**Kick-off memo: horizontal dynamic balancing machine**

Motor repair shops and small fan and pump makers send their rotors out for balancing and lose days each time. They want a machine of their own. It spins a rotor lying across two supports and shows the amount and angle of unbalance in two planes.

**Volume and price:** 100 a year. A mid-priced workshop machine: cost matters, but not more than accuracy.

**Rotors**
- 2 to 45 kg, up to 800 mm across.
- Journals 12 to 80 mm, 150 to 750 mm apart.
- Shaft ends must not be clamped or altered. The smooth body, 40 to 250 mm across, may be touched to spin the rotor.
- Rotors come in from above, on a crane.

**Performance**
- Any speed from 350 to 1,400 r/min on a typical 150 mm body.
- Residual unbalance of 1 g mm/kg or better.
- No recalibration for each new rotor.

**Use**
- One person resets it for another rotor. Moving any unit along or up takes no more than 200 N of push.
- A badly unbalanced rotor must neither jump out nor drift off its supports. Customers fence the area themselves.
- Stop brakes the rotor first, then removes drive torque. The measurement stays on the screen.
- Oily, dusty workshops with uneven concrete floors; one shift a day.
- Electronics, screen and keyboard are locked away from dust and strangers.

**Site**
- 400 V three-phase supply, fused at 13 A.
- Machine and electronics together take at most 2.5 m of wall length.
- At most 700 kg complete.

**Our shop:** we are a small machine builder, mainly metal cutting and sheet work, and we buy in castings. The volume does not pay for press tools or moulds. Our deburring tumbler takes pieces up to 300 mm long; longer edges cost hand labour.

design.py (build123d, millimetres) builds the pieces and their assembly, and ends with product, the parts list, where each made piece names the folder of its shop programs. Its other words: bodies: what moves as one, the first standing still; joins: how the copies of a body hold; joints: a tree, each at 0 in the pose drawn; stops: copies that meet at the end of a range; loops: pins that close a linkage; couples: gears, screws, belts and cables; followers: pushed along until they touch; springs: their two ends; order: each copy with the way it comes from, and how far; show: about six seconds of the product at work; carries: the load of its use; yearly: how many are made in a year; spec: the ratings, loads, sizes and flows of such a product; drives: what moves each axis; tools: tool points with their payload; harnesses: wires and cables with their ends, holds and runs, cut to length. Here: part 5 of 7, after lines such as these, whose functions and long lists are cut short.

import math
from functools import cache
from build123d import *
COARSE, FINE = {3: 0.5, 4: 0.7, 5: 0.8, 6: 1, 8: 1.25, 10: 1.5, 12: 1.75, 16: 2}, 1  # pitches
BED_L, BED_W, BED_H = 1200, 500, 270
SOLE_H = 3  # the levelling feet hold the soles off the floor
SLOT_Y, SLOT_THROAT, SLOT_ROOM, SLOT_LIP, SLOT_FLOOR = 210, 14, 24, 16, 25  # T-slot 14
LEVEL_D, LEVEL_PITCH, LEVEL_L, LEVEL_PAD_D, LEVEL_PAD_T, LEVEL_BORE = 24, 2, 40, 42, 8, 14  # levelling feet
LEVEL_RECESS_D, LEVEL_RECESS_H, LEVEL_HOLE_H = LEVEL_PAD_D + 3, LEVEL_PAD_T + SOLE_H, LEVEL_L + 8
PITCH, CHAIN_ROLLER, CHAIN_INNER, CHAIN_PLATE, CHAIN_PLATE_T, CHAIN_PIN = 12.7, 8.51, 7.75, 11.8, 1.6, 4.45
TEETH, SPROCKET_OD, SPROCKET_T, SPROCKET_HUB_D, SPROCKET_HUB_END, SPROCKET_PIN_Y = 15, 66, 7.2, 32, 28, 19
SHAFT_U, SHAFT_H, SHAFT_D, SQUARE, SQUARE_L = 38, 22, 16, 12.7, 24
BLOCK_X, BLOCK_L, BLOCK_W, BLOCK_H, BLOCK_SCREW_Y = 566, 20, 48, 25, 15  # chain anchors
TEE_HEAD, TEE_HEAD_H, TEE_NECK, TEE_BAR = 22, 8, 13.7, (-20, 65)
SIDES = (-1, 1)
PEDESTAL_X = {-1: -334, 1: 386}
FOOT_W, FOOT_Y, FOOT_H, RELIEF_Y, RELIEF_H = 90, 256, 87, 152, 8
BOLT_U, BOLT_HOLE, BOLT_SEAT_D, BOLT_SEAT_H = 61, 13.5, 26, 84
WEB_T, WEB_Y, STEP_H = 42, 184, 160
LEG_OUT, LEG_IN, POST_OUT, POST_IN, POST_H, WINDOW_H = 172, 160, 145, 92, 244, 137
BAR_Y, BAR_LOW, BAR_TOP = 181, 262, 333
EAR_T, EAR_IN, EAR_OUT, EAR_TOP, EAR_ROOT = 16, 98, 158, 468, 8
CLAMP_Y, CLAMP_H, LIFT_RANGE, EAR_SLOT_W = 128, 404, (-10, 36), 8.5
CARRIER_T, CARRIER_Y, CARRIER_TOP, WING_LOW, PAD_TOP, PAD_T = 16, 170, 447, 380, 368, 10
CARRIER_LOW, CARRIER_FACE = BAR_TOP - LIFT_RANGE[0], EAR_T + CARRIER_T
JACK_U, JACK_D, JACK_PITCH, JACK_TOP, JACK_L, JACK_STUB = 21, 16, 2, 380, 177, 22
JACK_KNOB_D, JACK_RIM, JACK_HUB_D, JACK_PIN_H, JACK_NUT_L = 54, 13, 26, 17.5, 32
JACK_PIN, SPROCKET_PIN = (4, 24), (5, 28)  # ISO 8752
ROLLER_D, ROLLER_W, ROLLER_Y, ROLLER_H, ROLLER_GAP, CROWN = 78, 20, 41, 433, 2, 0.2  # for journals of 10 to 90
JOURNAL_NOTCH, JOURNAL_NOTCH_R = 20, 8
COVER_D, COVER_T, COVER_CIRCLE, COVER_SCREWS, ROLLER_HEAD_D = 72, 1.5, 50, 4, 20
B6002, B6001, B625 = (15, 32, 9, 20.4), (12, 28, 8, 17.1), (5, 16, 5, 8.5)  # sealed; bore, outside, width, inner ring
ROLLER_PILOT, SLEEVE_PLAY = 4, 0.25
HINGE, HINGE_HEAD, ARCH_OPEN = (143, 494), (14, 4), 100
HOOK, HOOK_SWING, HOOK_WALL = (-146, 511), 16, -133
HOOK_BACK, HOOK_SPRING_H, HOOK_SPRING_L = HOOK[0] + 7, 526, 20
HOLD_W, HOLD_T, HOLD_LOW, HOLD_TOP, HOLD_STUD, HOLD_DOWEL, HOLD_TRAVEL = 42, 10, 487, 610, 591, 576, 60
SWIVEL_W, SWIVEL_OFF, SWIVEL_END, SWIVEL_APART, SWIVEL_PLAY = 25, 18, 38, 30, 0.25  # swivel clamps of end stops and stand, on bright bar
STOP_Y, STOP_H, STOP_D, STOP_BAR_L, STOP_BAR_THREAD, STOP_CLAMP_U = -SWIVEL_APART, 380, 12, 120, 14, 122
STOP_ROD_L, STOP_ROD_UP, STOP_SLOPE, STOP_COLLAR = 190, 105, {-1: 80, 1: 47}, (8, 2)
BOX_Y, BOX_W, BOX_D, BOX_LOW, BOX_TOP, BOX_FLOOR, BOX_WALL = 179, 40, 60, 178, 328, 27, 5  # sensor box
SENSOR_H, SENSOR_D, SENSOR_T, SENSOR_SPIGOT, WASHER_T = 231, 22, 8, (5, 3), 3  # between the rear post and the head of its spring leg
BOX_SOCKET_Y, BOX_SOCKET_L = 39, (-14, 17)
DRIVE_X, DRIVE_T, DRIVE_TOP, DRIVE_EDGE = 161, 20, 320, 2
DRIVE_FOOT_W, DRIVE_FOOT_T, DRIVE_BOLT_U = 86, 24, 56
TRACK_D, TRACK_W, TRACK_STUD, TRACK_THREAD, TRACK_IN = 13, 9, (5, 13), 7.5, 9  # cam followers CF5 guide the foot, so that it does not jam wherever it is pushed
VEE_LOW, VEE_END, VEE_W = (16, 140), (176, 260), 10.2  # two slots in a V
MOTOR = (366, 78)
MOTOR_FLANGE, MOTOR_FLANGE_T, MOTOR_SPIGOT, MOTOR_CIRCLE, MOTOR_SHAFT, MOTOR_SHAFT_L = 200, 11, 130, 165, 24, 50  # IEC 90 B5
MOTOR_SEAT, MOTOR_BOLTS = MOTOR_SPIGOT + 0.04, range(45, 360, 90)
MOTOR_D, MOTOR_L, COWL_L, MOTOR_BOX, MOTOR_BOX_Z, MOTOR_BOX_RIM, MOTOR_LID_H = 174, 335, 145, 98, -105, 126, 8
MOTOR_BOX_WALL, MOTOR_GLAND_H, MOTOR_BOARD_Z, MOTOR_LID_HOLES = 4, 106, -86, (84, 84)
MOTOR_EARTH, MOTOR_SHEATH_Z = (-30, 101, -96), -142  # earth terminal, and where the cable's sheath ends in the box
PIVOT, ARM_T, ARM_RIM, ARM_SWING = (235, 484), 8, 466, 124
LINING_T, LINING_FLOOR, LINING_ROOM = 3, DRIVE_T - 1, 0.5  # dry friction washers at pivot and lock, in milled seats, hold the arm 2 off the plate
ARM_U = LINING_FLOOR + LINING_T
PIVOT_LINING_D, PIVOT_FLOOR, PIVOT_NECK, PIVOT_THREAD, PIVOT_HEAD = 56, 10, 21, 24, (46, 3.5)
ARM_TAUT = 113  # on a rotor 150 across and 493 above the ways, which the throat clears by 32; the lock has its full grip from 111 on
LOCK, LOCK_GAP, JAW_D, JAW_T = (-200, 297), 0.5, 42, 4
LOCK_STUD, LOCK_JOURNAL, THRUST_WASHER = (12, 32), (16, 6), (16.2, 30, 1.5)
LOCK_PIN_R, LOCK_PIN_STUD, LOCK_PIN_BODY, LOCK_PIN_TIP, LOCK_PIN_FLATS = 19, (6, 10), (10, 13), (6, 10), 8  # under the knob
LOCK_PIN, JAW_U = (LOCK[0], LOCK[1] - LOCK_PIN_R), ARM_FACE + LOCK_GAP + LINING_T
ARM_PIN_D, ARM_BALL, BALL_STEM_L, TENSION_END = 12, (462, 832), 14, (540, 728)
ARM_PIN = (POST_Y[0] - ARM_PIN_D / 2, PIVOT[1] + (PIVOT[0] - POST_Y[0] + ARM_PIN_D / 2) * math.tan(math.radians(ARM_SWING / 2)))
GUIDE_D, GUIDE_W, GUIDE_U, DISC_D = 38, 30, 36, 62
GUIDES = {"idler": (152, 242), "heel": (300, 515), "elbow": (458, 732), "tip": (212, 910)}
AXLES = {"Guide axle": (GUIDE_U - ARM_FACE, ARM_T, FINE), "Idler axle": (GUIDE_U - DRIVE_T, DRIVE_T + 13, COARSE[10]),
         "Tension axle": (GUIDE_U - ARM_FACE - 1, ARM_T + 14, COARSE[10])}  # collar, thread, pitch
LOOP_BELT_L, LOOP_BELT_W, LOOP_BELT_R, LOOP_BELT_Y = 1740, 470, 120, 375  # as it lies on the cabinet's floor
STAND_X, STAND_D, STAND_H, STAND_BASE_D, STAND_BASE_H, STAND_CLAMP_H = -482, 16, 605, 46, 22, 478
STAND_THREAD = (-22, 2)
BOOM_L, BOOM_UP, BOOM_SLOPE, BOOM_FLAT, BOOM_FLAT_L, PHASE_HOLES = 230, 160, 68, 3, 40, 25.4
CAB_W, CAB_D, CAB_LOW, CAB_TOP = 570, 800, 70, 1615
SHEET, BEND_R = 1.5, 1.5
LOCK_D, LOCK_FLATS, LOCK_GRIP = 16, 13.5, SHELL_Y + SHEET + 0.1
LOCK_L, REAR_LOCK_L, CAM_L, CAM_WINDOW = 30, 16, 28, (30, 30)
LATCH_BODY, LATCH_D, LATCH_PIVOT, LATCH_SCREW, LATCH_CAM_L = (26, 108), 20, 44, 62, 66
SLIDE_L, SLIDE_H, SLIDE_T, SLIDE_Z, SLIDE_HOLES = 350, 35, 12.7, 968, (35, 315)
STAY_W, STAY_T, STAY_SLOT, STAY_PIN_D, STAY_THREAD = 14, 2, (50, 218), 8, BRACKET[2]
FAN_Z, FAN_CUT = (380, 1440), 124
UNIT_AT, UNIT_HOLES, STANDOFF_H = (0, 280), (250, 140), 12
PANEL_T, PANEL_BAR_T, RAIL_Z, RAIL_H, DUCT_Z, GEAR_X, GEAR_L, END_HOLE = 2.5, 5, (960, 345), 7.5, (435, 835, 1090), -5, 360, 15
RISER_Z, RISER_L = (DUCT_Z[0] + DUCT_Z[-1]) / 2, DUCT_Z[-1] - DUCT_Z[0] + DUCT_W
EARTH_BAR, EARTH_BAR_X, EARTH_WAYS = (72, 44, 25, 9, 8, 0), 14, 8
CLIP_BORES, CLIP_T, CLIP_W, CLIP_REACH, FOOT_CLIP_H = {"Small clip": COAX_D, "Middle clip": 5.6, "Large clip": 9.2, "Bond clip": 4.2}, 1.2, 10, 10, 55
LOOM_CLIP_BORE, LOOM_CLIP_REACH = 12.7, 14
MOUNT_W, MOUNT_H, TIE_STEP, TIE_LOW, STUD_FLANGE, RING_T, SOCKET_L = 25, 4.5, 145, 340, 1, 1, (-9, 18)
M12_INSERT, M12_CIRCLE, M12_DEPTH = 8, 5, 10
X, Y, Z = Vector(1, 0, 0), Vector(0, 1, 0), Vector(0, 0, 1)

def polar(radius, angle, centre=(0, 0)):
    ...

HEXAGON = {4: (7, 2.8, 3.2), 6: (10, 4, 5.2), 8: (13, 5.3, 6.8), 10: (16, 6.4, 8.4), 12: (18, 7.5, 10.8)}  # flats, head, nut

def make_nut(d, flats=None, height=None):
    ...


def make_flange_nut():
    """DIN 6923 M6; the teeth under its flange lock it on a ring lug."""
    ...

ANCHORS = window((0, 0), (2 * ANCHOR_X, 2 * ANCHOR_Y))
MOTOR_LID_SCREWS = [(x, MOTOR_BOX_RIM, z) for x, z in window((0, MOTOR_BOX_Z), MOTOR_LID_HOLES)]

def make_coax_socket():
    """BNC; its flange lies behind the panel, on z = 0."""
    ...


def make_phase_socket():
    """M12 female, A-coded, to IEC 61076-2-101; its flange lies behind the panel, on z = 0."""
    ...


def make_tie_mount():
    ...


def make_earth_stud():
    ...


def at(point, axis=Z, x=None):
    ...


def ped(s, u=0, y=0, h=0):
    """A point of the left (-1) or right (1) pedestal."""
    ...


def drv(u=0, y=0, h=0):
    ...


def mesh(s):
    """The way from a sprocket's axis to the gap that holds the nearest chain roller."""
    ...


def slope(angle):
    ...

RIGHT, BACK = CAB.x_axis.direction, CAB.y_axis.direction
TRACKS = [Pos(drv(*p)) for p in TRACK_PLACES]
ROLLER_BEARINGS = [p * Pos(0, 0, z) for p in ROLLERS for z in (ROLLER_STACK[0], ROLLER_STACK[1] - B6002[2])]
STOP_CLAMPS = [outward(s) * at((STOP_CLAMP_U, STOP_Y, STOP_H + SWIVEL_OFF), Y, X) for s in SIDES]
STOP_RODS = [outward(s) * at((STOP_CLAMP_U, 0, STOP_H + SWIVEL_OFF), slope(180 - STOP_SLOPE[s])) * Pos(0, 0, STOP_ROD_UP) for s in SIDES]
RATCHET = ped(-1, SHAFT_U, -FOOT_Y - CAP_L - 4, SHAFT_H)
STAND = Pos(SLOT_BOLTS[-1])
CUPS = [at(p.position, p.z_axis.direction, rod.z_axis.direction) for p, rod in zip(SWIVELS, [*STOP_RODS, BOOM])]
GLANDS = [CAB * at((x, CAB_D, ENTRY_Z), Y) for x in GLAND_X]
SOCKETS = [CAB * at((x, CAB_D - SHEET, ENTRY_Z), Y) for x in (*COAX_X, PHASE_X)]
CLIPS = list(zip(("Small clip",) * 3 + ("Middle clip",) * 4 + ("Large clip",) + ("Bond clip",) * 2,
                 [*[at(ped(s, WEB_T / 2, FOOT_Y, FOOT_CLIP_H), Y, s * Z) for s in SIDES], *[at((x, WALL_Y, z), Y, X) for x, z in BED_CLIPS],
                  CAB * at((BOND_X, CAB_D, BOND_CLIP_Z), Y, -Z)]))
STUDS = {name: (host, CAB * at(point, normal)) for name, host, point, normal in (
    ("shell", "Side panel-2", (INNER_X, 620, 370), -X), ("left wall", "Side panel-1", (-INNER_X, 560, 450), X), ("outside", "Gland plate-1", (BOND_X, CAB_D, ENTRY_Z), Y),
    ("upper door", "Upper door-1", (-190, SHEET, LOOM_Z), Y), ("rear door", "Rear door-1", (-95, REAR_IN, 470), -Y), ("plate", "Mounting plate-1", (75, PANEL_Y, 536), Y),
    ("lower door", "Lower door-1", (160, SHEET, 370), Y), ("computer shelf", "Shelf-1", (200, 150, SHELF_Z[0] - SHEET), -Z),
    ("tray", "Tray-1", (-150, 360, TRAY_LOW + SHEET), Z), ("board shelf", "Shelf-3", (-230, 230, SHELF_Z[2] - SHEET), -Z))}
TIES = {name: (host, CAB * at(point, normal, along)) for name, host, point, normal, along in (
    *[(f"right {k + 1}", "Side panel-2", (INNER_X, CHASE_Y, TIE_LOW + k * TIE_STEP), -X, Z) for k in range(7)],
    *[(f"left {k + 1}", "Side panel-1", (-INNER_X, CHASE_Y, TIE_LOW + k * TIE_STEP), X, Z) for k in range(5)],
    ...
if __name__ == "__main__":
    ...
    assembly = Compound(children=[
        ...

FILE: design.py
        GLANDS[1] * at((0, 0, -SHEET), -Z) * make_nut(20, 24, 4),  # EMC gland nut-1
        *[p * make_coax_socket() for p in SOCKETS[:2]],  # Coax socket
        *[p * Pos(0, 0, SHEET) * make_nut(12, 16, 3) for p in SOCKETS[:2]],  # Coax nut

        SOCKETS[2] * make_phase_socket(),  # Phase socket-1
        SOCKETS[2] * Pos(0, 0, SHEET) * make_nut(16, 19, 3),  # Socket nut-1
        *[p * make_earth_stud() for _, p in STUDS.values()],  # Earth stud
        *[p * Pos(0, 0, STUD_FLANGE) * make_nut(6) for _, p in STUDS.values()],  # Stud nut
        *[p * Pos(0, 0, STUD_FLANGE + HEXAGON[6][2] + RING_T) * make_flange_nut() for _, p in STUDS.values()],  # Earth nut
        *[p * make_tie_mount() for _, p in TIES.values()],  # Tie mount
    ])


# ================================================================ Product
EARTHING = ("Earth stud", "Stud nut", "Earth nut")


def made(material, finish, *names):
    return {name: {"folder": name.lower().replace(" ", "_"), "material": material, "finish": finish} for name in names}


def standard(size, finish, *names):
    return {name: {"bought": size, "finish": finish} for name in names}


def unit(what, material, finish, grams):
    return {"bought": what, "material": material, "finish": finish, "grams": grams}


def thread(male, d, start, along, length, pitch=None):
    return {"male": male, "d": d, "pitch": pitch or COARSE[d], "from": list(start), "to": list(Vector(start) + along * length)}


def outer(d, z0, z1, pitch=None):
    return thread(True, d, (0, 0, z0), Z, z1 - z0, pitch)


def relieved(d, tip, shoulder, pitch=None):
    """An outer thread that ends in a relief at its shoulder."""
    return outer(d, tip, shoulder - math.copysign(2 * (pitch or COARSE[d]), shoulder - tip), pitch)


def inner(d, z0, z1, pitch=None):
    return thread(False, d, (0, 0, z0), Z, z1 - z0, pitch)


def copies(name, last, first=1):
    return [f"{name}-{k}" for k in range(first, last + 1)]


def share(k, *names, each=1):
    """The k-th set of copies of these pieces."""
    return [copy for name in names for copy in copies(name, k * each, (k - 1) * each + 1)]


def put(names, way=None, travel=60):
    step = {"put": [names] if isinstance(names, str) else names}
    if isinstance(way, list):
        return {**step, "path": [list(move) for move in way]}
    return step if way is None else {**step, "from": list(way), "travel": travel}


def swivel_steps(k, clamp, rod):
    """Builds the k-th swivel clamp round its rod."""
    axis = CUPS[k - 1].z_axis.direction
    return [put(f"Swivel cup-{k}"), put(f"Swivel eye-{k}", axis), put(rod, CUPS[k - 1].x_axis.direction, 130), put(clamp, -axis), put(f"Swivel screw-{k}", -axis)]


def stay_steps(k):
    way = [Z * (STAY_THREAD + 0.5), BACK * CAB_D / 2, RIGHT * -60, BACK * CAB_D / 2]
    return [{"group": f"stay {k}", "steps": [put(f"Door stay-{k}"), put(f"Stay pin-{2 * k - 1}", Z)]}, put(f"@stay {k}", way), put(f"Stay pin-{2 * k}", [Z * 15, BACK * CAB_D])]


def lug_steps(*numbers):
    """Each hinge lug is reamed and gets its pin on the bench; a jig holds a door's two pins in line while their lugs are welded in."""
    return [step for n in numbers for step in ({"group": f"lug {n}", "steps": [put(f"Door lug-{n}"), put(f"Door pin-{n}", Z)]}, put(f"@lug {n}", BACK))]


def by_the_fan(x, z):
    return [Z * (FAN_Z[0] - z), RIGHT * -x, BACK * 150]


def fitted_to(places, piece, *hosts):
    """The tie mounts, studs or nuts on these copies."""
    return [f"{piece}-{k}" for k, (host, _) in enumerate(places.values(), 1) if host in hosts]


def stud_steps(host, way):
    """Welds the earth studs on that copy; their nuts follow the coat."""
    return [put(fitted_to(STUDS, piece, host), way, 140) for piece in EARTHING]


def joint(name, kind, on, point, axis, span=None, **more):
    return {"name": name, "type": kind, "on": on, "moves": name, "at": list(point), "axis": list(axis), **({"range": list(span)} if span else {}), **more}


def stop(name, value, *between):
    return {"joint": name, "at": value, "between": list(between)}


def joined(how, base, *others):
    return [[other, base, how] for other in others]


def paired(how, firsts, seconds):
    return [[a, b, how] for a, b in zip(firsts, seconds)]


BLACK, BLUED, ZINC = "#17191a paint", "blackened steel", "zinc steel"
PALE, SHELL, DARK = "#dcdde4 paint", "#c9c7ca paint", "#666a74 paint"
MOTOR_NAME = "IEC induction motor 90L B5 for inverter duty, 1.5 kW, 1420 rpm, 230/400 V"
RATCHET_NAME = "ratchet wrench, 12.7 square socket"
CASTOR_NAME, REAR_CASTOR_NAME = "swivel castor, stem 50 x 18, M10 x 15, 60 kg", "swivel castor, stem 50 x 18, M10 x 15, brake, 60 kg"
LOCK_NAME, REAR_LOCK_NAME, LATCH_NAME = "cam lock 16 x 30, cranked cam 28", "cam lock 16 x 16, cranked cam 28", "flush cabinet swing latch 34 x 138 with key"
SLIDE_NAME, HINGE_NAME = "ball-bearing drawer slide 35 x 350, 260 travel, 25 kg", "weld-on bullet hinge 12 x 60"
ISOLATOR_NAME = "rotary main switch 400 V 20 A, 3-pole, red on yellow, padlockable, shrouded terminals, 22 mm fixing with lug"
BUTTON_NAME, POT_NAME = "industrial push button 22 mm, 1 NO + 1 NC, 24 V", "rotary potentiometer 16 mm, 10k linear, M7, with knob"
STOP_NAME, TRACK_NAME = "industrial push button 22 mm, 2 NC with positive opening, 24 V", "stud cam follower CF5, 13 x 9, M5, sealed, with hexagon socket"

PIECES = {
    **made("cast iron", BLACK, "Bed"),
    **made("ductile iron", PALE, "Left pedestal", "Right pedestal"),
    **made("mild steel S235", BLACK, "Drive plate", "Drive foot", "Arm", "Sensor box"),
    **made("structural steel S355", BLUED, "Arch", "Hook"),
    **made("phenolic laminate", "#4a2a26 plastic", "Hold down"),
    **made("steel DC01", BLACK, "Sensor lid"),
    **made("steel DC01", BLUED, "Belt keeper", "Pulley guard", "Side disc", "Inner disc", "Axle shim", "Pointer", "Roller cover"),
    **made("steel C45", BLUED, "Chain anchor", "Chain eye", "Guide key", "Traverse shaft", "Sprocket", "Shaft cap", "Jack knob", "Carrier", "Roller pin", "Roller spacer",
           "Scale block", "Stop bar", "Hinge lug", "Catch lug", "Load washer", "Outrigger", "Motor pulley", "Pivot bolt", "Ball stem", "Lock knob",
           "Idler axle", "Tension axle", "Guide axle", "Guide pulley", "Guide sleeve", "Stand base", "Stand post", "Boom",
           "Stand clamp", "Swivel cup", "Swivel eye"),
    **made("steel C45", ZINC, "Levelling foot", "Tee bar", "Stop clamp", "Stop rod", "Arm pin", "Stay pin"),
    **made("bearing steel 100Cr6", "grey steel", "Roller"),
    **made("brass C360", "brass", "Jack screw"),
    **made("aluminium 5052-H32", "aluminium", "Height scale"),
    **made("aluminium 5052-H32", "#25282b paint", "Rating plate"),
    **made("steel DC01", SHELL, "Side panel", "Roof", "Floor", "Shelf", "Gland plate", "Slide bracket", "Lower door", "Drawer front", "Upper door", "Rear door", "Tray"),
    **made("steel DC01", DARK, "Lower trim", "Drawer trim", "Upper trim", "Lock trim", "Trim cap"),
    **made("mild steel S235", SHELL, "Castor bar", "Panel bar", "Monitor bar", "Frame lug", "Hinge gusset", "Door bracket", "Door rib"),
    **made("mild steel S235", DARK, "Door lug"),
    **made("galvanised steel DX51D", ZINC, "Mounting plate", "Board screen", "Door stay"),
    **made("FR4", "green", "Measuring board"),
    # On pedestals, drive, castors and stays, every thread that is neither a setting nor a thumb screw goes in with medium threadlocker
    **standard("ISO4762 M12x110", BLUED, "Foot bolt"),
    **standard("ISO4762 M8x35", ZINC, "Swivel screw"),
    **standard("ISO4762 M8x30", BLUED, "Drive plate screw"),
    **standard("ISO4762 M8x20", BLUED, "Outrigger screw"),
    **standard("ISO4762 M6x40", BLUED, "Box screw"),
    **standard("ISO4762 M6x35", BLUED, "Tension screw"),
    **standard("ISO4762 M6x30", BLUED, "Anchor screw"),
    **standard("ISO4762 M5x16", BLUED, "Cap screw"),
    **standard("ISO4762 M5x12", BLUED, "Key screw", "Lug screw"),
    **standard("ISO4762 M4x25", BLUED, "Scale screw"),
    **standard("ISO4762 M3x16", BLUED, "Phase sensor screw"),
    **standard("ISO7380 M6x12", ZINC, "Disc screw"),
    **standard("ISO7380 M5x10", ZINC, "Mounting plate screw"),
    **standard("ISO7380 M4x20", ZINC, "Switch screw"),
    **standard("ISO7380 M4x16", ZINC, "Motor lid screw"),
    **standard("ISO7380 M4x10", ZINC, "Clip screw"),
    **standard("ISO7380 M4x8", ZINC, "Lid screw", "Monitor screw", "Gear screw", "Loom clip screw"),
    **standard("ISO7380 M4x6", ZINC, "Slide screw", "Latch screw", "Unit screw"),
    **standard("ISO7380 M3x6", ZINC, "Rating plate screw", "Pointer screw", "Cover screw", "Board screw"),
    **standard("ISO4017 M12x50", ZINC, "Drive bolt"),
    **standard("ISO4017 M10x25", ZINC, "Motor bolt"),
    **standard("ISO4017 M8x20", ZINC, "Clamp screw"),
    **standard("ISO4026 M10x25", BLUED, "Preload screw"),
    **standard("ISO4026 M8x40", BLUED, "Hold down stud"),
    **standard("ISO4026 M6x25", ZINC, "Bed earth stud"),
    **standard("ISO4026 M6x6", BLUED, "Pulley screw"),
    **standard("ISO4032 M12", BLUED, "Pivot nut"),
    **standard("ISO4032 M10", BLUED, "Axle nut"),
    **standard("ISO4035 M10", ZINC, "Preload nut"),
    **standard("ISO4032 M6", ZINC, "Stud nut", "Bed stud nut"),
    **standard("ISO4032 M4", ZINC, "Switch nut", "Clip nut"),
    **standard("CLINCH M4", ZINC, "Unit nut", "Gear nut"),
    **{name: unit("serrated flange nut M6, class 8, zinc plated, DIN 6923", "steel", ZINC, 3.8) for name in ("Earth nut", "Bed earth nut")},
    **standard("ISO7089 M12", ZINC, "Drive washer", "Foot washer"),
    **standard("ISO7089 M8", ZINC, "Carrier washer", "Hold down washer"),
    **standard("ISO7089 M10", BLUED, "Axle washer", "Motor washer"),
    **{name: unit(f"knurled-end pin {size}", "steel", "steel", grams) for name, size, grams in (
        ("Hold down dowel", "8 x 24", 9.4), ("Arch pin", "8 x 16, round head", 9.5), ("Door pin", "6 x 16", 3.5), ("Hook pin", "5 x 16", 2.5))},
    **{name: unit(f"slotted spring pin ISO 8752 {d} x {length}, heavy duty", "spring steel", "oiled spring steel", grams)
       for name, (d, length), grams in (("Sprocket pin", SPROCKET_PIN, 2.6), ("Jack pin", JACK_PIN, 1.4))},
    **standard("BEARING 6002", "steel", "Roller bearing inner", "Roller bearing outer"),
    **standard("BEARING 6001", "steel", "Pulley bearing inner", "Pulley bearing outer"),
    **standard("BEARING 625", "steel", "Stop bearing inner", "Stop bearing outer"),
    **made("spring steel", "steel", "Hook spring"),
    **made("steel C45", BLUED, "Lock pin", "Levelling key"),
    **made("structural steel S355", BLUED, "Lock jaw"),
    **made("steel DC01", BLACK, "Pulley hood"),
    **{name: {**unit(what, "spring steel", "blackened spring steel", grams), "flexible": True} for name, what, grams in (
        ("Shaft circlip", "shaft circlip DIN 471 16 x 1, groove 15.2 x 1.1", 0.76), ("Roller circlip", "bore circlip DIN 472 32 x 1.2, groove 33.7 x 1.3", 2.3),
        ("Pulley circlip", "bore circlip DIN 472 28 x 1.2, groove 29.4 x 1.3", 1.8))},
    "Traverse bush": unit("sintered bronze bush 16 x 22 x 25", "sintered bronze SINT-A50, oil-soaked", "bronze", 29.6),
    "Roller shim": unit("shim ring 15 x 21 x 1.2, steel, DIN 988", "steel", "steel", 1.6),
    "Motor key": unit("parallel key DIN6885 A 8 x 7 x 40, steel C45", "steel C45", "steel", 16.8),
    "Chain": unit("roller chain 08B-1, simplex, 85 pitches", "steel", "grey steel", 755),
    "Tee nut": unit("T-slot nut DIN 508, 14, M12", "steel", BLUED, 36),
    "Carrier bolt": unit("cup square bolt M8 x 50, class 8.8, black", "steel", BLUED, 25),
    **{name: unit("tapped clamping lever M8 x 50", "steel", "chrome", 35) for name in ("Carrier lever", "Hold down lever")},
    "Ratchet handle": unit(RATCHET_NAME, "steel", "chrome", 460),
    "Ratchet wheel": unit(RATCHET_NAME, "steel", "steel", 40),
    "Hex key": unit("hexagon key 10, long", "steel", "chrome", 140),
    "Force sensor": unit("piezoelectric force sensor, disc 22 x 8 with spigot, 5 kN, 4 pC/N, isolated from its case, with lead", "stainless steel", "steel", 22),
    "Sensor socket": unit("insulated BNC jack, screw-in nylon body M12 x 1, solder cups", "brass", "nickel", 12),
    "Phase sensor": unit("laser mark sensor, 300 mm, 10 kHz, PNP 24 V", "ABS", "dark grey plastic", 13),
    "Motor housing": unit(MOTOR_NAME, "aluminium", "#77736f paint", 13080),
    "Motor lid": unit(MOTOR_NAME, "aluminium", "#77736f paint", 120),
    "Motor cowl": unit(MOTOR_NAME, "mild steel", "#77736f paint", 900),
    "Motor shaft": unit(MOTOR_NAME, "steel C45", "steel", 1350),
    "Pivot shim": unit("shim ring 20 x 28 x 1, steel, DIN 988", "steel", "steel", 2.4),
    "Pivot spring": unit("disc spring 40 x 20.4 x 1.5 to DIN 2093, 2.65 high, fitted at 1.8", "spring steel 51CrV4", "blackened spring steel", 11),
    "Pivot lining": unit("friction washer 56 x 20.2 x 3, moulded brake lining, friction 0.4 dry", "phenolic plastic", "dark grey plastic", 11),
    "Lock lining": unit("friction washer 42 x 17 x 3, bevelled, notched, moulded brake lining, friction 0.4 dry", "phenolic plastic", "dark grey plastic", 5.2),
    "Thrust washer": unit("plain thrust washer 16 x 30 x 1.5, steel-backed PTFE, friction 0.08", "steel", "grey steel", 5.5),
    "Hood screw": unit("knurled thumb screw M6 x 12, with collar, head 24 x 15", "stainless steel 303", "stainless steel", 28.2),
    "Track stud": unit(TRACK_NAME, "bearing steel 100Cr6", "steel", 5.5),
    "Track roller": unit(TRACK_NAME, "bearing steel 100Cr6", "steel", 5),
    "Ball knob": unit("ball knob 25 mm, M8, black", "phenolic plastic", "black plastic", 10),
    "Belt": {**unit("endless flat belt 25 x 1.5 x 2260, rubber on woven polyamide", "rubber", "#5cb88a plastic", 90), "inside": "#d9b648 plastic"},
    "Loop belt": {**unit(f"endless flat belt 25 x 1.5 x {LOOP_BELT_L}, rubber on woven polyamide", "rubber", "#5cb88a plastic", 70), "inside": "#d9b648 plastic"},
    "Castor fork": unit(CASTOR_NAME, "steel", ZINC, 94),
    "Castor wheel": unit(CASTOR_NAME, "PA6", "white plastic", 32),
    "Rear castor fork": unit(REAR_CASTOR_NAME, "steel", ZINC, 109),
    "Rear castor wheel": unit(REAR_CASTOR_NAME, "PA6", "white plastic", 32),
    "Rear hinge pin": unit(HINGE_NAME, "mild steel", SHELL, 33),
    "Rear hinge barrel": unit(HINGE_NAME, "mild steel", SHELL, 21),
    **{f"{name} seal": unit(f"self-adhesive EPDM foam tape 8 x 5, semi-closed cells, 3 kPa at 30%, {metres} m", "foam", "black rubber", round(5 * metres, 1))
       for name, metres in (("Lower", 2.7), ("Drawer", 1.2), ("Upper", 2.1), ("Rear", 3.8))},
    "Door switch": unit("coded magnetic door switch, on within 8 mm, 3 NO, 24 V 0.4 A, 5 m leads", "PBT-GF30", "red plastic", 14),
    "Door magnet": unit("coded magnet in a case, 36 x 15 x 13", "PBT-GF30", "red plastic", 15),
    "Filter fan": unit("cabinet filter fan, cut-out 124, 55 m3/h, 230 V 19 W", "ABS V0", "light grey plastic", 1000),
    "Outlet filter": unit("cabinet outlet filter, cut-out 124", "ABS V0", "light grey plastic", 250),
    "Lock barrel": unit(LOCK_NAME, "zinc", "chrome", 22),
    "Lock plug": unit(LOCK_NAME, "zinc", "grey steel", 21),
    "Lock cam": unit(LOCK_NAME, "steel", ZINC, 11),
    "Rear lock barrel": unit(REAR_LOCK_NAME, "zinc", "chrome", 14),
    "Rear lock plug": unit(REAR_LOCK_NAME, "zinc", "grey steel", 12),
    "Rear lock cam": unit(REAR_LOCK_NAME, "steel", ZINC, 8),
    "Lock nut": unit("panel nut M16 x 1", "steel", ZINC, 3),
    "Latch housing": unit(LATCH_NAME, "zinc", "black paint", 190),
    "Latch handle": unit(LATCH_NAME, "zinc", "black paint", 72),
    "Latch cam": unit(LATCH_NAME, "steel", ZINC, 22),
    "Latch button": unit(LATCH_NAME, "zinc", "chrome", 15),
    "Drawer pull": unit("snap-in flush pull 84 x 38", "ABS", "white plastic", 12),
    "Slide rail": unit(SLIDE_NAME, "steel", ZINC, 190),
    "Slide runner": unit(SLIDE_NAME, "steel", ZINC, 130),
    "Keyboard": unit("compact USB keyboard with trackball, 360 x 135", "ABS", "black plastic", 520),
    "Monitor": unit("open-frame LCD monitor, picture 390 x 246, 230 V 25 W", "steel", "#15191c plastic", 3400),
    "Screen pane": unit("clear hard-coated polycarbonate pane 414 x 270 x 3, with a frame of acrylic foam tape 12 x 1", "PC", "clear plastic", 413),
    "Isolator plate": unit(ISOLATOR_NAME, "PA6", "#f2b02c plastic", 35),
    "Isolator knob": unit(ISOLATOR_NAME, "PA6", "#d8222a plastic", 30),
    "Isolator block": unit(ISOLATOR_NAME, "PA6-GF30 V0", "dark grey plastic", 150),
    "Button bezel": unit(BUTTON_NAME, "zinc", "chrome", 22),
    "Green button": unit(BUTTON_NAME, "PC", "#2c7552 plastic", 3),
    "Button block": unit(BUTTON_NAME, "PA6-GF30 V0", "dark grey plastic", 35),
    "Stop bezel": unit(STOP_NAME, "zinc", "chrome", 22),
    "Red button": unit(STOP_NAME, "PC", "#d83a48 plastic", 3),
    "Stop block": unit(STOP_NAME, "PA6-GF30 V0", "dark grey plastic", 35),
    "Potentiometer": unit(POT_NAME, "steel", ZINC, 7),
    "Potentiometer nut": unit(POT_NAME, "steel", ZINC, 0.7),
    "Speed knob": unit(POT_NAME, "aluminium", "aluminium", 14),
    "Legend plate": unit("self-adhesive legend plate 28 x 19", "PET", "#5a58a8 plastic", 0.4),
    "Number plate": unit("self-adhesive legend plate 26 x 54", "aluminium", "aluminium", 1.9),
    "Computer": unit("fanless industrial computer 230 V 60 W", "aluminium", "dark grey paint", 3500),
    "Standoff": unit("hexagon standoff M3 x 12, tapped through", "brass", "brass", 2),
    "DIN rail": unit(f"top-hat rail 35 x 7.5, cut to {GEAR_L}", "steel", ZINC, 130),
    **{name: unit(f"slotted wiring duct 40 x 60, cut to {length}", "PVC", "grey plastic", round(0.26 * length))
       for name, length in (("Duct", GEAR_L), ("Power duct", RISER_L), ("Signal duct", RISER_L))},
    **{name: unit(f"snap-on lid for wiring duct 40 x 60, cut to {length}", "PVC", "grey plastic", round(0.1 * length)) for name, length in (("Duct lid", GEAR_L), ("Riser lid", RISER_L))},
    "Line filter": unit("three-phase EMC line filter 480 V 10 A, screw terminals", "steel", ZINC, 550),
    "Inverter": unit("frequency inverter 1.5 kW, 400 V, 4.1 A, with two-channel safe torque off, 105 x 143 x 158", "PC-ABS V0", "dark grey plastic", 1400),
    "Brake resistor": unit("aluminium-clad braking resistor 400 ohm 200 W, self-protecting", "aluminium", "aluminium", 450),
    "Drive breaker": unit("circuit breaker 3-pole C10 400 V", "PA6-GF30 V0", "light grey plastic", 204),
    "Control breaker": unit("circuit breaker 1-pole C6 230 V", "PA6-GF30 V0", "light grey plastic", 70),
    "Contactor": unit("mini contactor 4 kW 400 V, 1 NO auxiliary contact, coil 24 V DC with suppressor", "PA6-GF30 V0", "light grey plastic", 130),
    "Safety relay": unit("safety relay 24 V, two channels, monitored start, one contact at once and two delayed to 30 s, retriggerable, for top-hat rail", "PA6-GF30 V0", "#e8c020 plastic", 320),
    "Fuse terminal": unit("snap-on fuse terminal 4 mm2, with a 5 x 20 fuse F 1 A", "PA6-GF30 V0", "dark grey plastic", 19),
    "Earth bar": unit(f"snap-on earth bar, {EARTH_WAYS} ways to 10 mm2", "brass", "brass", 60),
    "Screen clamp": unit("snap-on cable screen clamp for top-hat rail, 70 high, for 3 to 9 mm", "steel", ZINC, 70),
    "Power supply": unit("switching supply for top-hat rail, 230 V to 24 V, 120 W", "PA6-GF30 V0", "light grey plastic", 432),
    "Terminal": unit("snap-on feed-through terminal 2.5 mm2, 800 V", "PA6-GF30 V0", "light grey plastic", 7.3),
    "Earth terminal": unit("snap-on earth terminal 2.5 mm2, bonded to its rail", "PA6-GF30 V0", "#9fbf2a plastic", 10),
    "Rail stop": unit("snap-on end stop for top-hat rail", "PA6", "grey plastic", 8),
    "Live bridge": unit("insulated plug-in bridge for rail terminals, 7 ways, 24 A", "PA6", "red plastic", 4),
    "Neutral bridge": unit("insulated plug-in bridge for rail terminals, 10 ways, 24 A", "PA6", "blue plastic", 6),
    "Tie mount": unit("self-adhesive cable tie mount 25 x 25", "PA6", "white plastic", 1.3),
    "Motor earth screw": unit("earth terminal screw M4 with captive toothed lock washer, zinc plated", "steel", ZINC, 1.8),
    "Earth stud": unit("capacitor-discharge weld stud M6 x 16", "mild steel S235", "copper", 3.6),
    **{name: unit(f"nylon P-clip for {bore} mm, M4", "PA6", "black plastic", 0.7) for name, bore in CLIP_BORES.items()},
    "Cable gland": unit("nylon gland M20 x 1.5 for cable to 11 mm", "PA6", "black plastic", 10),
    "Gland nut": unit("gland locknut M20 x 1.5", "PA6", "black plastic", 2),
    "EMC gland": unit("brass EMC gland M20 x 1.5 with screen spring, for cable 7 to 13 mm", "brass", "nickel", 45),
    "EMC gland nut": unit("EMC locknut M20 x 1.5, with teeth that cut through the coat", "brass", "nickel", 6),
    "Loom clip": unit(f"nylon P-clip for {LOOM_CLIP_BORE} mm, M4", "PA6", "black plastic", 1.1),
    "Coax socket": unit("insulated BNC panel jack, M12 x 1, solder cup", "brass", "nickel", 12),
    "Coax nut": unit("panel nut M12 x 1", "brass", "nickel", 2.5),
    "Phase socket": unit("M12 panel socket, 4 poles, A-coded, rear mounting M16 x 1", "brass", "nickel", 20),
    "Socket nut": unit("panel nut M16 x 1", "steel", ZINC, 3),
}
THREADS = {
    "Bed": [thread(False, LEVEL_D, (*p, LEVEL_RECESS_H), Z, LEVEL_L + SOLE_H - LEVEL_RECESS_H, LEVEL_PITCH) for p in ANCHORS],
    "Levelling foot": [relieved(LEVEL_D, LEVEL_L, LEVEL_PAD_T, LEVEL_PITCH)],
    **{name: [thread(False, JACK_D, (s * JACK_U, 0, BAR_LOW), Z, JACK_NUT_L), thread(False, 10, (s * WEB_T / 2, LEG_IN, SENSOR_H), Y, LEG_OUT - LEG_IN)]
       for s, name in zip(SIDES, ("Left pedestal", "Right pedestal"))},
    "Jack screw": [outer(JACK_D, JACK_STUB, JACK_L - 5)],
    "Carrier": [*[thread(False, 10, (CARRIER_FACE, s * ROLLER_Y, ROLLER_H), -X, CARRIER_T - ROLLER_PILOT - 1, FINE) for s in SIDES],
                thread(False, 8, (CARRIER_FACE, STOP_Y, STOP_H), -X, CARRIER_T)],
    "Roller pin": [relieved(10, -CARRIER_T, -ROLLER_PILOT, FINE)],
    "Stand post": [outer(12, *STAND_THREAD)],
    "Stop bar": [relieved(8, -STOP_BAR_THREAD, 0)],
    "Drive plate": [thread(False, 12, (0, *PIVOT), X, PIVOT_FLOOR), thread(False, LOCK_STUD[0], (0, *LOCK), X, DRIVE_T)],
    "Pivot bolt": [relieved(12, -PIVOT_THREAD - PIVOT_NECK, -PIVOT_NECK)],
    "Lock pin": [relieved(LOCK_PIN_STUD[0], -LOCK_PIN_STUD[1], 0)],
    "Hood screw": [outer(6, 0, -12)],
    "Track stud": [outer(TRACK_STUD[0], TRACK_STUD[1] - TRACK_THREAD, TRACK_STUD[1])],
    "Lock knob": [relieved(LOCK_STUD[0], -LOCK_STUD[1] - LOCK_JOURNAL[1], -LOCK_JOURNAL[1])],
    "Arm": [thread(False, d, (0, *p), X, ARM_T, FINE) for d, p in ((10, GUIDES["heel"]), (10, GUIDES["tip"]), (8, ARM_PIN), (8, ARM_BALL))],
    **{name: [relieved(10, -collar - length, -collar, pitch)] for name, (collar, length, pitch) in AXLES.items()},
    "Arm pin": [relieved(8, -ARM_T, 0, FINE)],
    "Ball stem": [relieved(8, -ARM_T, 0, FINE), relieved(8, BALL_STEM_L + 12, BALL_STEM_L)],
    "Ball knob": [inner(8, 0, 14)],
    "Tee nut": [inner(12, TEE_HEAD_H - SLOT_LIP, -SLOT_LIP - TEE_HEAD_H)],
    "Carrier bolt": [outer(8, -28, -50)],
    "Arch": [thread(False, 8, (-EAR_T / 2, 0, HOLD_STUD), X, EAR_T)],
    "Carrier lever": [inner(8, 0, 19)],
    "Hold down lever": [inner(8, 0, 19)],
    "Sensor box": [thread(False, 12, (0, BOX_SOCKET_Y, BOX_LOW), Z, 2 * BOX_WALL, FINE)],
    "Sensor socket": [outer(12, 0, -2 * BOX_WALL, FINE)],
    "Motor housing": [*[thread(False, 4, p, -Y, 12) for p in MOTOR_LID_SCREWS], thread(False, 4, MOTOR_EARTH, -Y, 10),
                      thread(False, 20, (0, MOTOR_GLAND_H, MOTOR_BOX_Z - MOTOR_BOX / 2), Z, MOTOR_BOX_WALL, 1.5)],
    "Motor shaft": [inner(8, MOTOR_SHAFT_L, MOTOR_SHAFT_L - 16)],
    "Castor fork": [outer(10, 0, 15)],
    "Rear castor fork": [outer(10, 0, 15)],
    "Stay pin": [relieved(6, -STAY_THREAD, 0)],
    "Lock barrel": [outer(LOCK_D, 0, -LOCK_L, 1)],
    "Rear lock barrel": [outer(LOCK_D, 0, -REAR_LOCK_L, 1)],
    "Lock nut": [inner(LOCK_D, 0, 3, 1)],
    "Latch housing": [thread(False, 4, (0, s * LATCH_SCREW, 0), Z, 5.2) for s in SIDES],
    "Slide rail": [thread(False, 4, (0, y, 0), X, 5) for y in SLIDE_HOLES],
    "Slide runner": [thread(False, 4, (SLIDE_T, y, 0), -X, 5.5) for y in SLIDE_HOLES],
    "Isolator plate": [outer(22, 0, -14, 1)],
    "Isolator block": [inner(22, -SHEET, -15, 1)],
    **{name: [outer(22, 0, -14, 1)] for name in ("Button bezel", "Stop bezel")},
    **{name: [inner(22, -SHEET, -15, 1)] for name in ("Button block", "Stop block")},
    "Potentiometer": [outer(7, -SHEET, 7 - SHEET, 0.75)],
    "Potentiometer nut": [inner(7, 0, 2, 0.75)],
    "Standoff": [inner(3, 0, STANDOFF_H)],
    **{name: [outer(20, 0, -8, 1.5)] for name in ("Cable gland", "EMC gland")},
    "Gland nut": [inner(20, 0, 5, 1.5)],
    "EMC gland nut": [inner(20, 0, 4, 1.5)],
    "Coax socket": [outer(12, 0, 7, 1)],
    "Coax nut": [inner(12, 0, 3, 1)],
    "Earth stud": [outer(6, STUD_FLANGE, 16)],
    "Motor earth screw": [outer(4, 0, -8)],
    "Earth nut": [inner(6, 0, 6)],
    "Bed earth nut": [inner(6, 0, 6)],
    "Phase socket": [outer(16, 0, SOCKET_L[1], 1), inner(12, SOCKET_L[1], SOCKET_L[1] - M12_DEPTH, 1)],
    "Socket nut": [inner(16, 0, 3, 1)],
}

BODIES, JOINS, JOINTS, STOPS, COUPLES, FOLLOWERS, SPRINGS = {"frame": ["Bed-1"]}, [], [], [], [], [], []
JACK_TURNS = [end * 360 / JACK_PITCH for end in (WINDOW_H + JACK_L - JACK_TOP, LIFT_RANGE[1])]
CHAIN_FEED = TEETH * PITCH / 360
# Pedestals, drive and stand share the ways; each range ends at the neighbour where it stands, and goes further once that is slid aside
LEFT_ROOM = DRIVE_X - 2 - HEXAGON[10][2] - PEDESTAL_X[-1]
RIGHT_ROOM = PEDESTAL_X[1] - DRIVE_X - DRIVE_FOOT_W
TRAVEL = {-1: ((STAND_X + STAND_BASE_D / 2 + FOOT_W - PEDESTAL_X[-1], "Stand base-1"), (LEFT_ROOM, "Axle nut-1")),
          1: ((-RIGHT_ROOM, "Drive foot-1"), (BLOCK_X - FOOT_W - PEDESTAL_X[1], "Chain anchor-2"))}
STEEP, SLANTED = (slope(STOP_SLOPE[s]) for s in SIDES)
NOTCH_RISE = CARRIER_TOP - JOURNAL_NOTCH + JOURNAL_NOTCH_R * (math.sqrt(2) - 1) - STOP_H - SWIVEL_OFF
STOP_INMOST = {-1: (EAR_T + HOLD_T + (STOP_ROD_UP + B625[2]) * STEEP.X + B625[1] / 2 * STEEP.Z, "Stop bearing outer-1", "Hold down-1"),
               1: (CARRIER_FACE + (NOTCH_RISE * SLANTED.X + STOP_D / 2) / SLANTED.Z, "Stop rod-2", "Carrier-2")}

# ---- Bed
JOINS += joined("linked", "Chain-1", *copies("Chain eye", 2))
ORDER = [put("Bed-1"), put(copies("Levelling foot", 4), -Z), put("Rating plate-1", -Y), put(copies("Rating plate screw", 4), -Y), put(copies("Tee bar", 2) + copies("Tee nut", 5), X, BED_L),
         put(copies("Chain anchor", 2), Z), put(copies("Anchor screw", 4), Z), put("Chain eye-1", [X * 40, Z * 40]), put("Chain eye-2", [X * -40, Z * 40]),
         {"put": ["Chain-1"], "in_place": "opened"}, put("Tension screw-1", -X), put("Tension screw-2", X),
         put(["Small clip-3", *copies("Middle clip", 4), "Large clip-1", "Bond clip-1", "Bed earth stud-1"], Y),
         put([*copies("Clip screw", len(CLIPS) - 1, 3), "Bed stud nut-1"], Y), put("Bed earth nut-1", Y)]

# ---- Pedestals
SWIVEL_PARTS = ("Swivel cup", "Swivel eye", "Swivel screw", "Clamp screw")
PEDESTALS = ((1, -1, "left"), (2, 1, "right"))

for k, s, side in PEDESTALS:
    body, out, rod = f"{side.title()} pedestal-1", s * X, STOP_RODS[k - 1].z_axis
    carrier, arch, hook, hold = share(k, "Carrier", "Arch", "Hook", "Hold down")
    inmost = STOP_INMOST[s][0] - STOP_CLAMP_U
    BODIES |= {
        f"{side} pedestal": [body, *share(k, "Tee bar", "Tee nut", "Shaft cap", "Pointer", "Number plate", "Hinge lug", "Catch lug", "Force sensor", "Load washer", "Preload screw",
                                          "Preload nut", "Sensor box", "Sensor lid", "Sensor socket", "Small clip", "Clip screw"),
                             *share(k, "Foot washer", "Foot bolt", "Traverse bush", "Box screw", "Lid screw", "Pointer screw", each=2),
                             *share(k, "Cap screw", each=3), *share(k, "Guide key", "Key screw", "Lug screw", each=4)],
        f"{side} traverse": share(k, "Traverse shaft", "Sprocket", "Sprocket pin", "Shaft circlip"),
        f"{side} jack": share(k, "Jack screw", "Jack knob", "Jack pin"),
        f"{side} carrier": [*share(k, "Carrier", "Stop bar", "Scale block", "Height scale"), *share(k, "Roller bearing inner", each=4),
                            *share(k, "Carrier bolt", "Carrier washer", "Carrier lever", "Roller pin", "Roller spacer", "Roller shim", "Scale screw", each=2)],
        f"{side} end stop": share(k, "Stop clamp", "Stop rod", "Stop bearing inner", *SWIVEL_PARTS),
        f"{side} stop roller": [f"Stop bearing outer-{k}"],
        f"{side} arch": share(k, "Arch", "Arch pin", "Hook pin", "Hook spring", "Hold down stud", "Hold down dowel", "Hold down washer", "Hold down lever"),
        f"{side} hook": [hook],
        f"{side} hold down": [hold],
    }
    JOINTS += [
        joint(f"{side} pedestal", "slide", "frame", ped(s, FOOT_W / 2), X, [end for end, _ in TRAVEL[s]], holds_by=[f"Tee bar-{k}", "Bed-1"]),
        joint(f"{side} traverse", "hinge", f"{side} pedestal", ped(s, SHAFT_U, 0, SHAFT_H), Y, [end / CHAIN_FEED for end, _ in TRAVEL[s]]),
        joint(f"{side} jack", "screw", f"{side} pedestal", ped(s, JACK_U, 0, BAR_LOW), Z, JACK_TURNS, pitch=JACK_PITCH),
        joint(f"{side} carrier", "slide", f"{side} pedestal", ped(s, EAR_T, 0, CLAMP_H), Z, LIFT_RANGE, holds_by=[carrier, body]),
        joint(f"{side} end stop", "slide", f"{side} carrier", STOP_CLAMPS[k - 1].position, out, (inmost, 55), comes_out=True, holds_by=share(k, "Clamp screw", "Stop bar")),
        joint(f"{side} stop roller", "hinge", f"{side} end stop", rod.position, rod.direction),
        joint(f"{side} arch", "hinge", f"{side} pedestal", ped(s, EAR_T / 2, *HINGE), -X, (0, ARCH_OPEN), after={f"{side} hook": HOOK_SWING}),
        joint(f"{side} hook", "hinge", f"{side} arch", ped(s, EAR_T / 2, *HOOK), -X, (0, HOOK_SWING)),
        joint(f"{side} hold down", "slide", f"{side} arch", ped(s, EAR_T, 0, HOLD_STUD), Z, (0, HOLD_TRAVEL), holds_by=[f"Hold down washer-{k}", hold]),
    ]
    STOPS += [*[stop(f"{side} pedestal", end, body, other) for end, other in TRAVEL[s]],
              stop(f"{side} carrier", LIFT_RANGE[0], carrier, body), stop(f"{side} carrier", LIFT_RANGE[1], f"Carrier bolt-{2 * k}", body),
              stop(f"{side} jack", JACK_TURNS[0], f"Jack knob-{k}", body), stop(f"{side} end stop", inmost, *STOP_INMOST[s][1:]),
              stop(f"{side} arch", 0, arch, f"Catch lug-{k}"), stop(f"{side} arch", ARCH_OPEN, arch, f"Hinge lug-{k}"), *[stop(f"{side} hook", end, hook, arch) for end in (0, HOOK_SWING)],
              stop(f"{side} hold down", 0, hold, f"Hold down stud-{k}"), stop(f"{side} hold down", HOLD_TRAVEL, hold, f"Hold down dowel-{k}")]
    COUPLES += [{"follows": f"{side} pedestal", "drive": f"{side} traverse", "ratio": CHAIN_FEED, "between": ["Chain-1", f"Sprocket-{k}"]}]
    FOLLOWERS += [{"joint": f"{side} carrier", "between": [carrier, f"Jack screw-{k}"], "toward": -1}]
    SPRINGS += [{"copy": f"Hook spring-{k}", "from": [f"{side} hook", list(ped(s, EAR_T / 2, HOOK_BACK, HOOK_SPRING_H))],
                 "to": [f"{side} arch", list(ped(s, EAR_T / 2, HOOK_BACK + HOOK_SPRING_L, HOOK_SPRING_H))]}]
    JOINS += [*joined("press", body, *share(k, "Traverse bush", each=2)),
              *paired("glue", share(k, "Number plate", "Height scale", "Stop bearing inner"), [body, *share(k, "Scale block", "Stop rod")]),
              *joined("press", arch, *share(k, "Arch pin", "Hook pin", "Hold down dowel")),
              *paired("press", share(k, "Sprocket pin", "Jack pin"), share(k, "Sprocket", "Jack knob"))]
    rollers = []
    for n, place in ((2 * k - 1, "front"), (2 * k, "rear")):
        BODIES[f"{side} {place} roller"] = [*share(n, "Roller", "Roller circlip", "Roller cover"), *share(n, "Roller bearing outer", each=2), *share(n, "Cover screw", each=COVER_SCREWS)]
        JOINTS += [joint(f"{side} {place} roller", "hinge", f"{side} carrier", ROLLER_BEARINGS[2 * n - 1].position, X)]
        JOINS += [*joined("press", f"Roller-{n}", *share(n, "Roller bearing outer", each=2)), *joined("snap", f"Roller-{n}", f"Roller circlip-{n}")]
        rollers += [{"group": f"roller {n}", "steps": [put(f"Roller-{n}"), put(f"Roller circlip-{n}", out), put(share(2 * n - 1, "Roller bearing inner", "Roller bearing outer"), out),
                                                      put(f"Roller shim-{n}", -out), put(share(2 * n, "Roller bearing inner", "Roller bearing outer"), -out),
                                                      put(f"Roller pin-{n}", -out), put(f"Roller spacer-{n}", out)]},
                    put(f"@roller {n}", -out), put(f"Roller cover-{n}", -out), put(share(n, "Cover screw", each=COVER_SCREWS), -out)]
    ORDER += [
        {"group": f"{side} pedestal", "steps": [
            put(body), put(f"Traverse bush-{2 * k}", [Y * 30, Z * -60]), put(f"Traverse bush-{2 * k - 1}", -Y), put(f"Sprocket-{k}", -Z, 80),
            put(f"Traverse shaft-{k}", -Y, 330), put(f"Sprocket pin-{k}", mesh(s)), put(f"Shaft circlip-{k}", -Y), put(f"Shaft cap-{k}", -Y), put(share(k, "Cap screw", each=3), -Y),
            put(share(k, "Guide key", each=4), -Z), put(share(k, "Key screw", each=4), -Z), put(f"Number plate-{k}", -Y, 160),
            put(f"Jack screw-{k}", Z, 300), put(f"Jack knob-{k}", [Z * -32, out * -80]), put(f"Jack pin-{k}", [Y * -40, out * -60]),
            put(f"Force sensor-{k}", [Y * (SENSOR_SPIGOT[1] + 1), out * -60]), put(f"Load washer-{k}", -out), put(f"Preload screw-{k}", Y, 120), put(f"Preload nut-{k}", Y, 100),
            put(f"Sensor box-{k}", Y, 100), put(share(k, "Box screw", each=2), Y, 140), put(f"Sensor socket-{k}", [Z * -20, Y * 60]),
            put(f"Small clip-{k}", Y), put(f"Clip screw-{k}", Y),
            put(share(k, "Hinge lug", "Catch lug"), Z), put(share(k, "Lug screw", each=4), Z)]},
        put(f"@{side} pedestal", Z, 100), put(share(k, "Foot washer", each=2), Z), put(share(k, "Foot bolt", each=2), Z, 150),
        {"group": f"{side} carrier", "steps": [put(carrier), *rollers, put(f"Stop bar-{k}", out), put(f"Scale block-{k}", -out),
                                              put(share(k, "Scale screw", each=2), out, 160), put(f"Height scale-{k}", -Y)]},
        put(f"@{side} carrier", Z, 200), put(share(k, "Carrier bolt", each=2), -out, 80), put(share(k, "Carrier washer", each=2), out, 140),
        put(share(k, "Carrier lever", each=2), out, 140), put(f"Pointer-{k}", -out), put(share(k, "Pointer screw", each=2), -out),
        {"group": f"{side} arch", "steps": [put(arch), put(f"Hook spring-{k}", -Y), put(hook, -Y), put(share(k, "Hook pin", "Hold down dowel"), -out), put(f"Hold down stud-{k}", out),
                                           put(hold, out), put(f"Hold down washer-{k}", out), put(f"Hold down lever-{k}", out)]},
        put(f"@{side} arch", [Y * -8, Z * 100]), put(f"Arch pin-{k}", -out),
        {"group": f"{side} end stop", "steps": [*swivel_steps(k, f"Stop clamp-{k}", f"Stop rod-{k}"), put(share(k, "Stop bearing inner", "Stop bearing outer"), rod.direction)]},
        put(f"@{side} end stop", out, 150), put(f"Clamp screw-{k}", [Z * -30, out * 120]),
    ]

# ---- Belt drive
LOCK_TURN, JAW_TRAVEL = LOCK_GAP * 360 / COARSE[LOCK_STUD[0]], JAW_U - LINING_FLOOR - LOCK_PIN_BODY[1]
# The idler can also be moved over to the front slot; its slide is the rear one
BODIES |= {
    "drive unit": [*share(1, "Drive foot", "Drive plate", "Motor housing", "Motor cowl", "Motor lid", "Pivot bolt", "Pivot shim", "Pivot spring", "Pivot nut", "Belt"), "EMC gland-2",
                   *share(1, "Outrigger", "Pivot lining", "Lock lining", "Lock pin", "Pulley hood", "Motor earth screw"),
                   *share(1, "Drive plate screw", "Track stud", "Motor washer", "Motor bolt", "Motor lid screw", each=4),
                   *share(1, "Drive washer", "Drive bolt", "Outrigger screw", "Hood screw", each=2), *copies("Tee nut", 4, 3)],
    "idler": [*share(1, "Idler axle", "Axle washer", "Axle nut", "Guide sleeve", "Axle shim", "Side disc", "Disc screw"), *copies("Pulley bearing inner", 2)],
    "motor": share(1, "Motor shaft", "Motor key", "Motor pulley", "Pulley screw"),
    "belt arm": [*share(1, "Arm", "Arm pin", "Ball stem", "Ball knob", "Pulley guard", "Belt keeper"), *copies("Guide axle", 2),
                 *[copy for n in (2, 4) for copy in share(n, "Guide sleeve", "Axle shim", "Disc screw") + share(n, "Pulley bearing inner", each=2)]],
    "tensioner": [*share(1, "Tension axle", "Inner disc"), *share(2, "Axle washer", "Axle nut", "Pulley guard"), *share(3, "Guide sleeve", "Axle shim", "Disc screw"),
                  *share(3, "Pulley bearing inner", each=2)],
    "arm lock": ["Lock knob-1"],
    "lock jaw": ["Lock jaw-1", "Lock lining-2", "Thrust washer-1"],
}
JOINTS += [joint("drive unit", "slide", "frame", drv(DRIVE_FOOT_W / 2), X, (-LEFT_ROOM, RIGHT_ROOM), holds_by=["Tee nut-3", "Bed-1"]),
           joint("motor", "hinge", "drive unit", drv(0, *MOTOR), X),
           joint("belt arm", "hinge", "drive unit", drv(ARM_U, *PIVOT), X, (0, ARM_SWING), holds_by=["Lock lining-2", "Arm-1"]),
           joint("lock jaw", "slide", "drive unit", drv(JAW_U, *LOCK), -X, (0, JAW_TRAVEL)),
           joint("arm lock", "screw", "drive unit", drv(DRIVE_T, *LOCK), -X, (-4000, LOCK_TURN), pitch=COARSE[LOCK_STUD[0]], comes_out=True, after={"belt arm": ARM_TAUT})]
for n, (name, on, plate, axle, start, ends) in enumerate((("idler", "drive unit", "Drive plate-1", "Idler axle-1", GUIDES["idler"], (VEE_END, VEE_LOW)),
                                                          ("tensioner", "belt arm", "Arm-1", "Tension axle-1", GUIDES["elbow"], (GUIDES["elbow"], TENSION_END))), 1):
    span = [s * (math.dist(start, end) + (VEE_W - 10) / 2) for s, end in zip(SIDES, ends)]
    JOINTS += [joint(name, "slide", on, drv(DRIVE_T, *start), (drv(0, *ends[1]) - drv(0, *ends[0])).normalized(), span, holds_by=[f"Axle washer-{n}", plate])]
    STOPS += [stop(name, end, axle, plate) for end in span]
STOPS += [stop("drive unit", -LEFT_ROOM, "Axle nut-1", "Left pedestal-1"), stop("drive unit", RIGHT_ROOM, "Drive foot-1", "Right pedestal-1"),
          *[stop("belt arm", end, "Arm pin-1", "Drive plate-1") for end in (0, ARM_SWING)], stop("arm lock", LOCK_TURN, "Lock lining-2", "Arm-1"),
          stop("lock jaw", 0, "Thrust washer-1", "Lock knob-1"), stop("lock jaw", JAW_TRAVEL, "Lock jaw-1", "Lock pin-1")]
FOLLOWERS += [{"joint": "lock jaw", "between": ["Thrust washer-1", "Lock knob-1"], "pushed": True}]
JOINS += [*joined("glue", "Drive plate-1", "Lock lining-1"), *joined("glue", "Lock jaw-1", "Lock lining-2", "Thrust washer-1")]
for n, place in enumerate(TRACKS, 1):
    BODIES[f"track roller {n}"] = [f"Track roller-{n}"]
    JOINTS += [joint(f"track roller {n}", "hinge", "drive unit", place.position - Z * TRACK_W / 2, Z)]
pulleys = []
for n, name in enumerate(GUIDES, 1):
    BODIES[f"{name} pulley"] = [f"Guide pulley-{n}", *share(n, "Pulley bearing outer", "Pulley circlip", each=2)]
    JOINTS += [joint(f"{name} pulley", "hinge", {"idler": "idler", "elbow": "tensioner"}.get(name, "belt arm"), drv(GUIDE_U, *GUIDES[name]), X)]
    JOINS += [*joined("press", f"Guide pulley-{n}", *share(n, "Pulley bearing outer", each=2)), *joined("snap", f"Guide pulley-{n}", *share(n, "Pulley circlip", each=2))]
    pulleys += [{"group": f"{name} pulley", "steps": [put(f"Guide pulley-{n}"), put(f"Pulley circlip-{2 * n - 1}", -X), put(f"Pulley circlip-{2 * n}", X),
                                                     put(share(2 * n - 1, "Pulley bearing inner", "Pulley bearing outer"), -X), put(f"Guide sleeve-{n}", X),
                                                     put(share(2 * n, "Pulley bearing inner", "Pulley bearing outer"), X)]}, put(f"@{name} pulley", X)]
    if name != "idler":
        COUPLES += [{"follows": f"{name} pulley", "drive": "motor", "between": [f"Guide pulley-{n}", "Motor pulley-1"], "belt": "Belt-1"}]
ORDER += [
    {"group": "drive", "steps": [
        put("Drive plate-1"), put("Drive foot-1", -Z, 80), put(copies("Drive plate screw", 4), -Z, 90), put("Outrigger-1", -Z), put(copies("Outrigger screw", 2), -Z),
        *[put(share(n, "Track stud", "Track roller"), -Z) for n in range(1, len(TRACKS) + 1)],
        {"group": "motor", "steps": [put(share(1, "Motor housing", "Motor cowl", "Motor shaft")), put(["Motor key-1", "Motor earth screw-1"], Y), put("EMC gland-2", -X)]}, put("@motor", -X, 80),
        *[step for n, a in enumerate(MOTOR_BOLTS, 1) for step in ({"group": f"bolt {n}", "steps": [put(f"Motor bolt-{n}"), put(f"Motor washer-{n}", X)]},
                                                                  put(f"@bolt {n}", [X * -24, Vector(0, *polar(100, a))]))],
        put("Motor pulley-1", X), put("Pulley screw-1", Y, 140), put("Idler axle-1", X, 90), put("Axle washer-1", -X), put("Axle nut-1", -X),
        {"group": "arm", "steps": [put("Arm-1"), put(["Arm pin-1", "Ball stem-1"], -X), put("Ball knob-1", -X), put([*copies("Guide axle", 2), "Inner disc-1"], X),
                                   put("Tension axle-1", X), put("Axle washer-2", -X), put("Axle nut-2", -X)]},
        put(["Pivot lining-1", "Lock lining-1"], X, 80), put("@arm", X, 100), put("Pivot shim-1", X), put("Pivot spring-1", X), put("Pivot bolt-1", X, 110), put("Pivot nut-1", -X),
        put("Lock pin-1", X), {"group": "jaw", "steps": [put("Lock jaw-1"), put("Lock lining-2", -X), put("Thrust washer-1", X)]}, put("@jaw", X), put("Lock knob-1", X, 90),
        *pulleys, {"put": ["Belt-1"], "in_place": "threaded"}, put("Pulley hood-1", X, 90), put(copies("Hood screw", 2), X, 90), put(copies("Axle shim", 4), X),
        put(["Side disc-1", "Belt keeper-1", *copies("Pulley guard", 2)], X), put(copies("Disc screw", 4), X)]},
    put("@drive", Z, 700), put(copies("Drive washer", 2), [Z * 10, X * 60, Z * 700]), put(copies("Drive bolt", 2), [Z * 55, X * 60, Z * 700]),
]

# ---- Stand, and the two tools that stay on the machine
BOOM_DOWN = (BOOM_L - BOOM_UP) * slope(BOOM_SLOPE).Z + (STOP_D - 1) / 2 * slope(BOOM_SLOPE).X - STAND_CLAMP_H
STAND_RANGE = (TRAVEL[-1][0][0], STAND_X + BED_L / 2 + STAND_BASE_D)  # from the left pedestal until it leaves the bed's end
STOPS += [stop("stand", STAND_RANGE[0], "Stand base-1", "Left pedestal-1"), stop("sensor boom.slide", BOOM_DOWN, "Boom-1", "Bed-1")]
BODIES |= {"stand": ["Stand post-1", "Stand base-1", "Tee nut-5"],
           "sensor boom": [*share(1, "Stand clamp", "Boom", "Phase sensor"), *copies("Phase sensor screw", 2), *share(3, *SWIVEL_PARTS)],
           "ratchet": ["Ratchet wheel-1"], "ratchet handle": ["Ratchet handle-1"], "hex key": ["Hex key-1"]}
JOINTS += [joint("stand", "slide", "frame", STAND.position, -X, STAND_RANGE, comes_out=True, holds_by=["Tee nut-5", "Bed-1"]),
           joint("sensor boom", "turn-slide", "stand", STAND.position + Z * STAND_CLAMP_H, Z, range={"slide": [BOOM_DOWN, 150], "turn": [-180, 180]},  # as far as its lead lets it
                 comes_out=True, holds_by=["Clamp screw-3", "Stand post-1"]),
           joint("ratchet", "slide", "left traverse", RATCHET, -Y, (0, 40), loose=True),
           joint("ratchet handle", "hinge", "ratchet", RATCHET, Y, holds_by=["Ratchet wheel-1", "Ratchet handle-1"]),
           joint("hex key", "slide", "right pedestal", ped(1, BOLT_U, -SLOT_Y, FOOT_H), Z, (0, 20), loose=True)]
ORDER += [put("Stand base-1", Z), put("Stand post-1", Z, 100), {"group": "boom", "steps": swivel_steps(3, "Stand clamp-1", "Boom-1")}, put("@boom", Z, 250), put("Clamp screw-3", -X),
          put("Phase sensor-1", Y), put(copies("Phase sensor screw", 2), Y), put(["Ratchet wheel-1", "Ratchet handle-1"], -Y), put("Hex key-1", Z)]

CONTROL_PARTS = [*share(1, "Isolator plate", "Isolator block", "Potentiometer", "Potentiometer nut", "Stop bezel", "Stop block"),
                 *share(1, "Button bezel", "Button block", each=2), *copies("Legend plate", 4)]
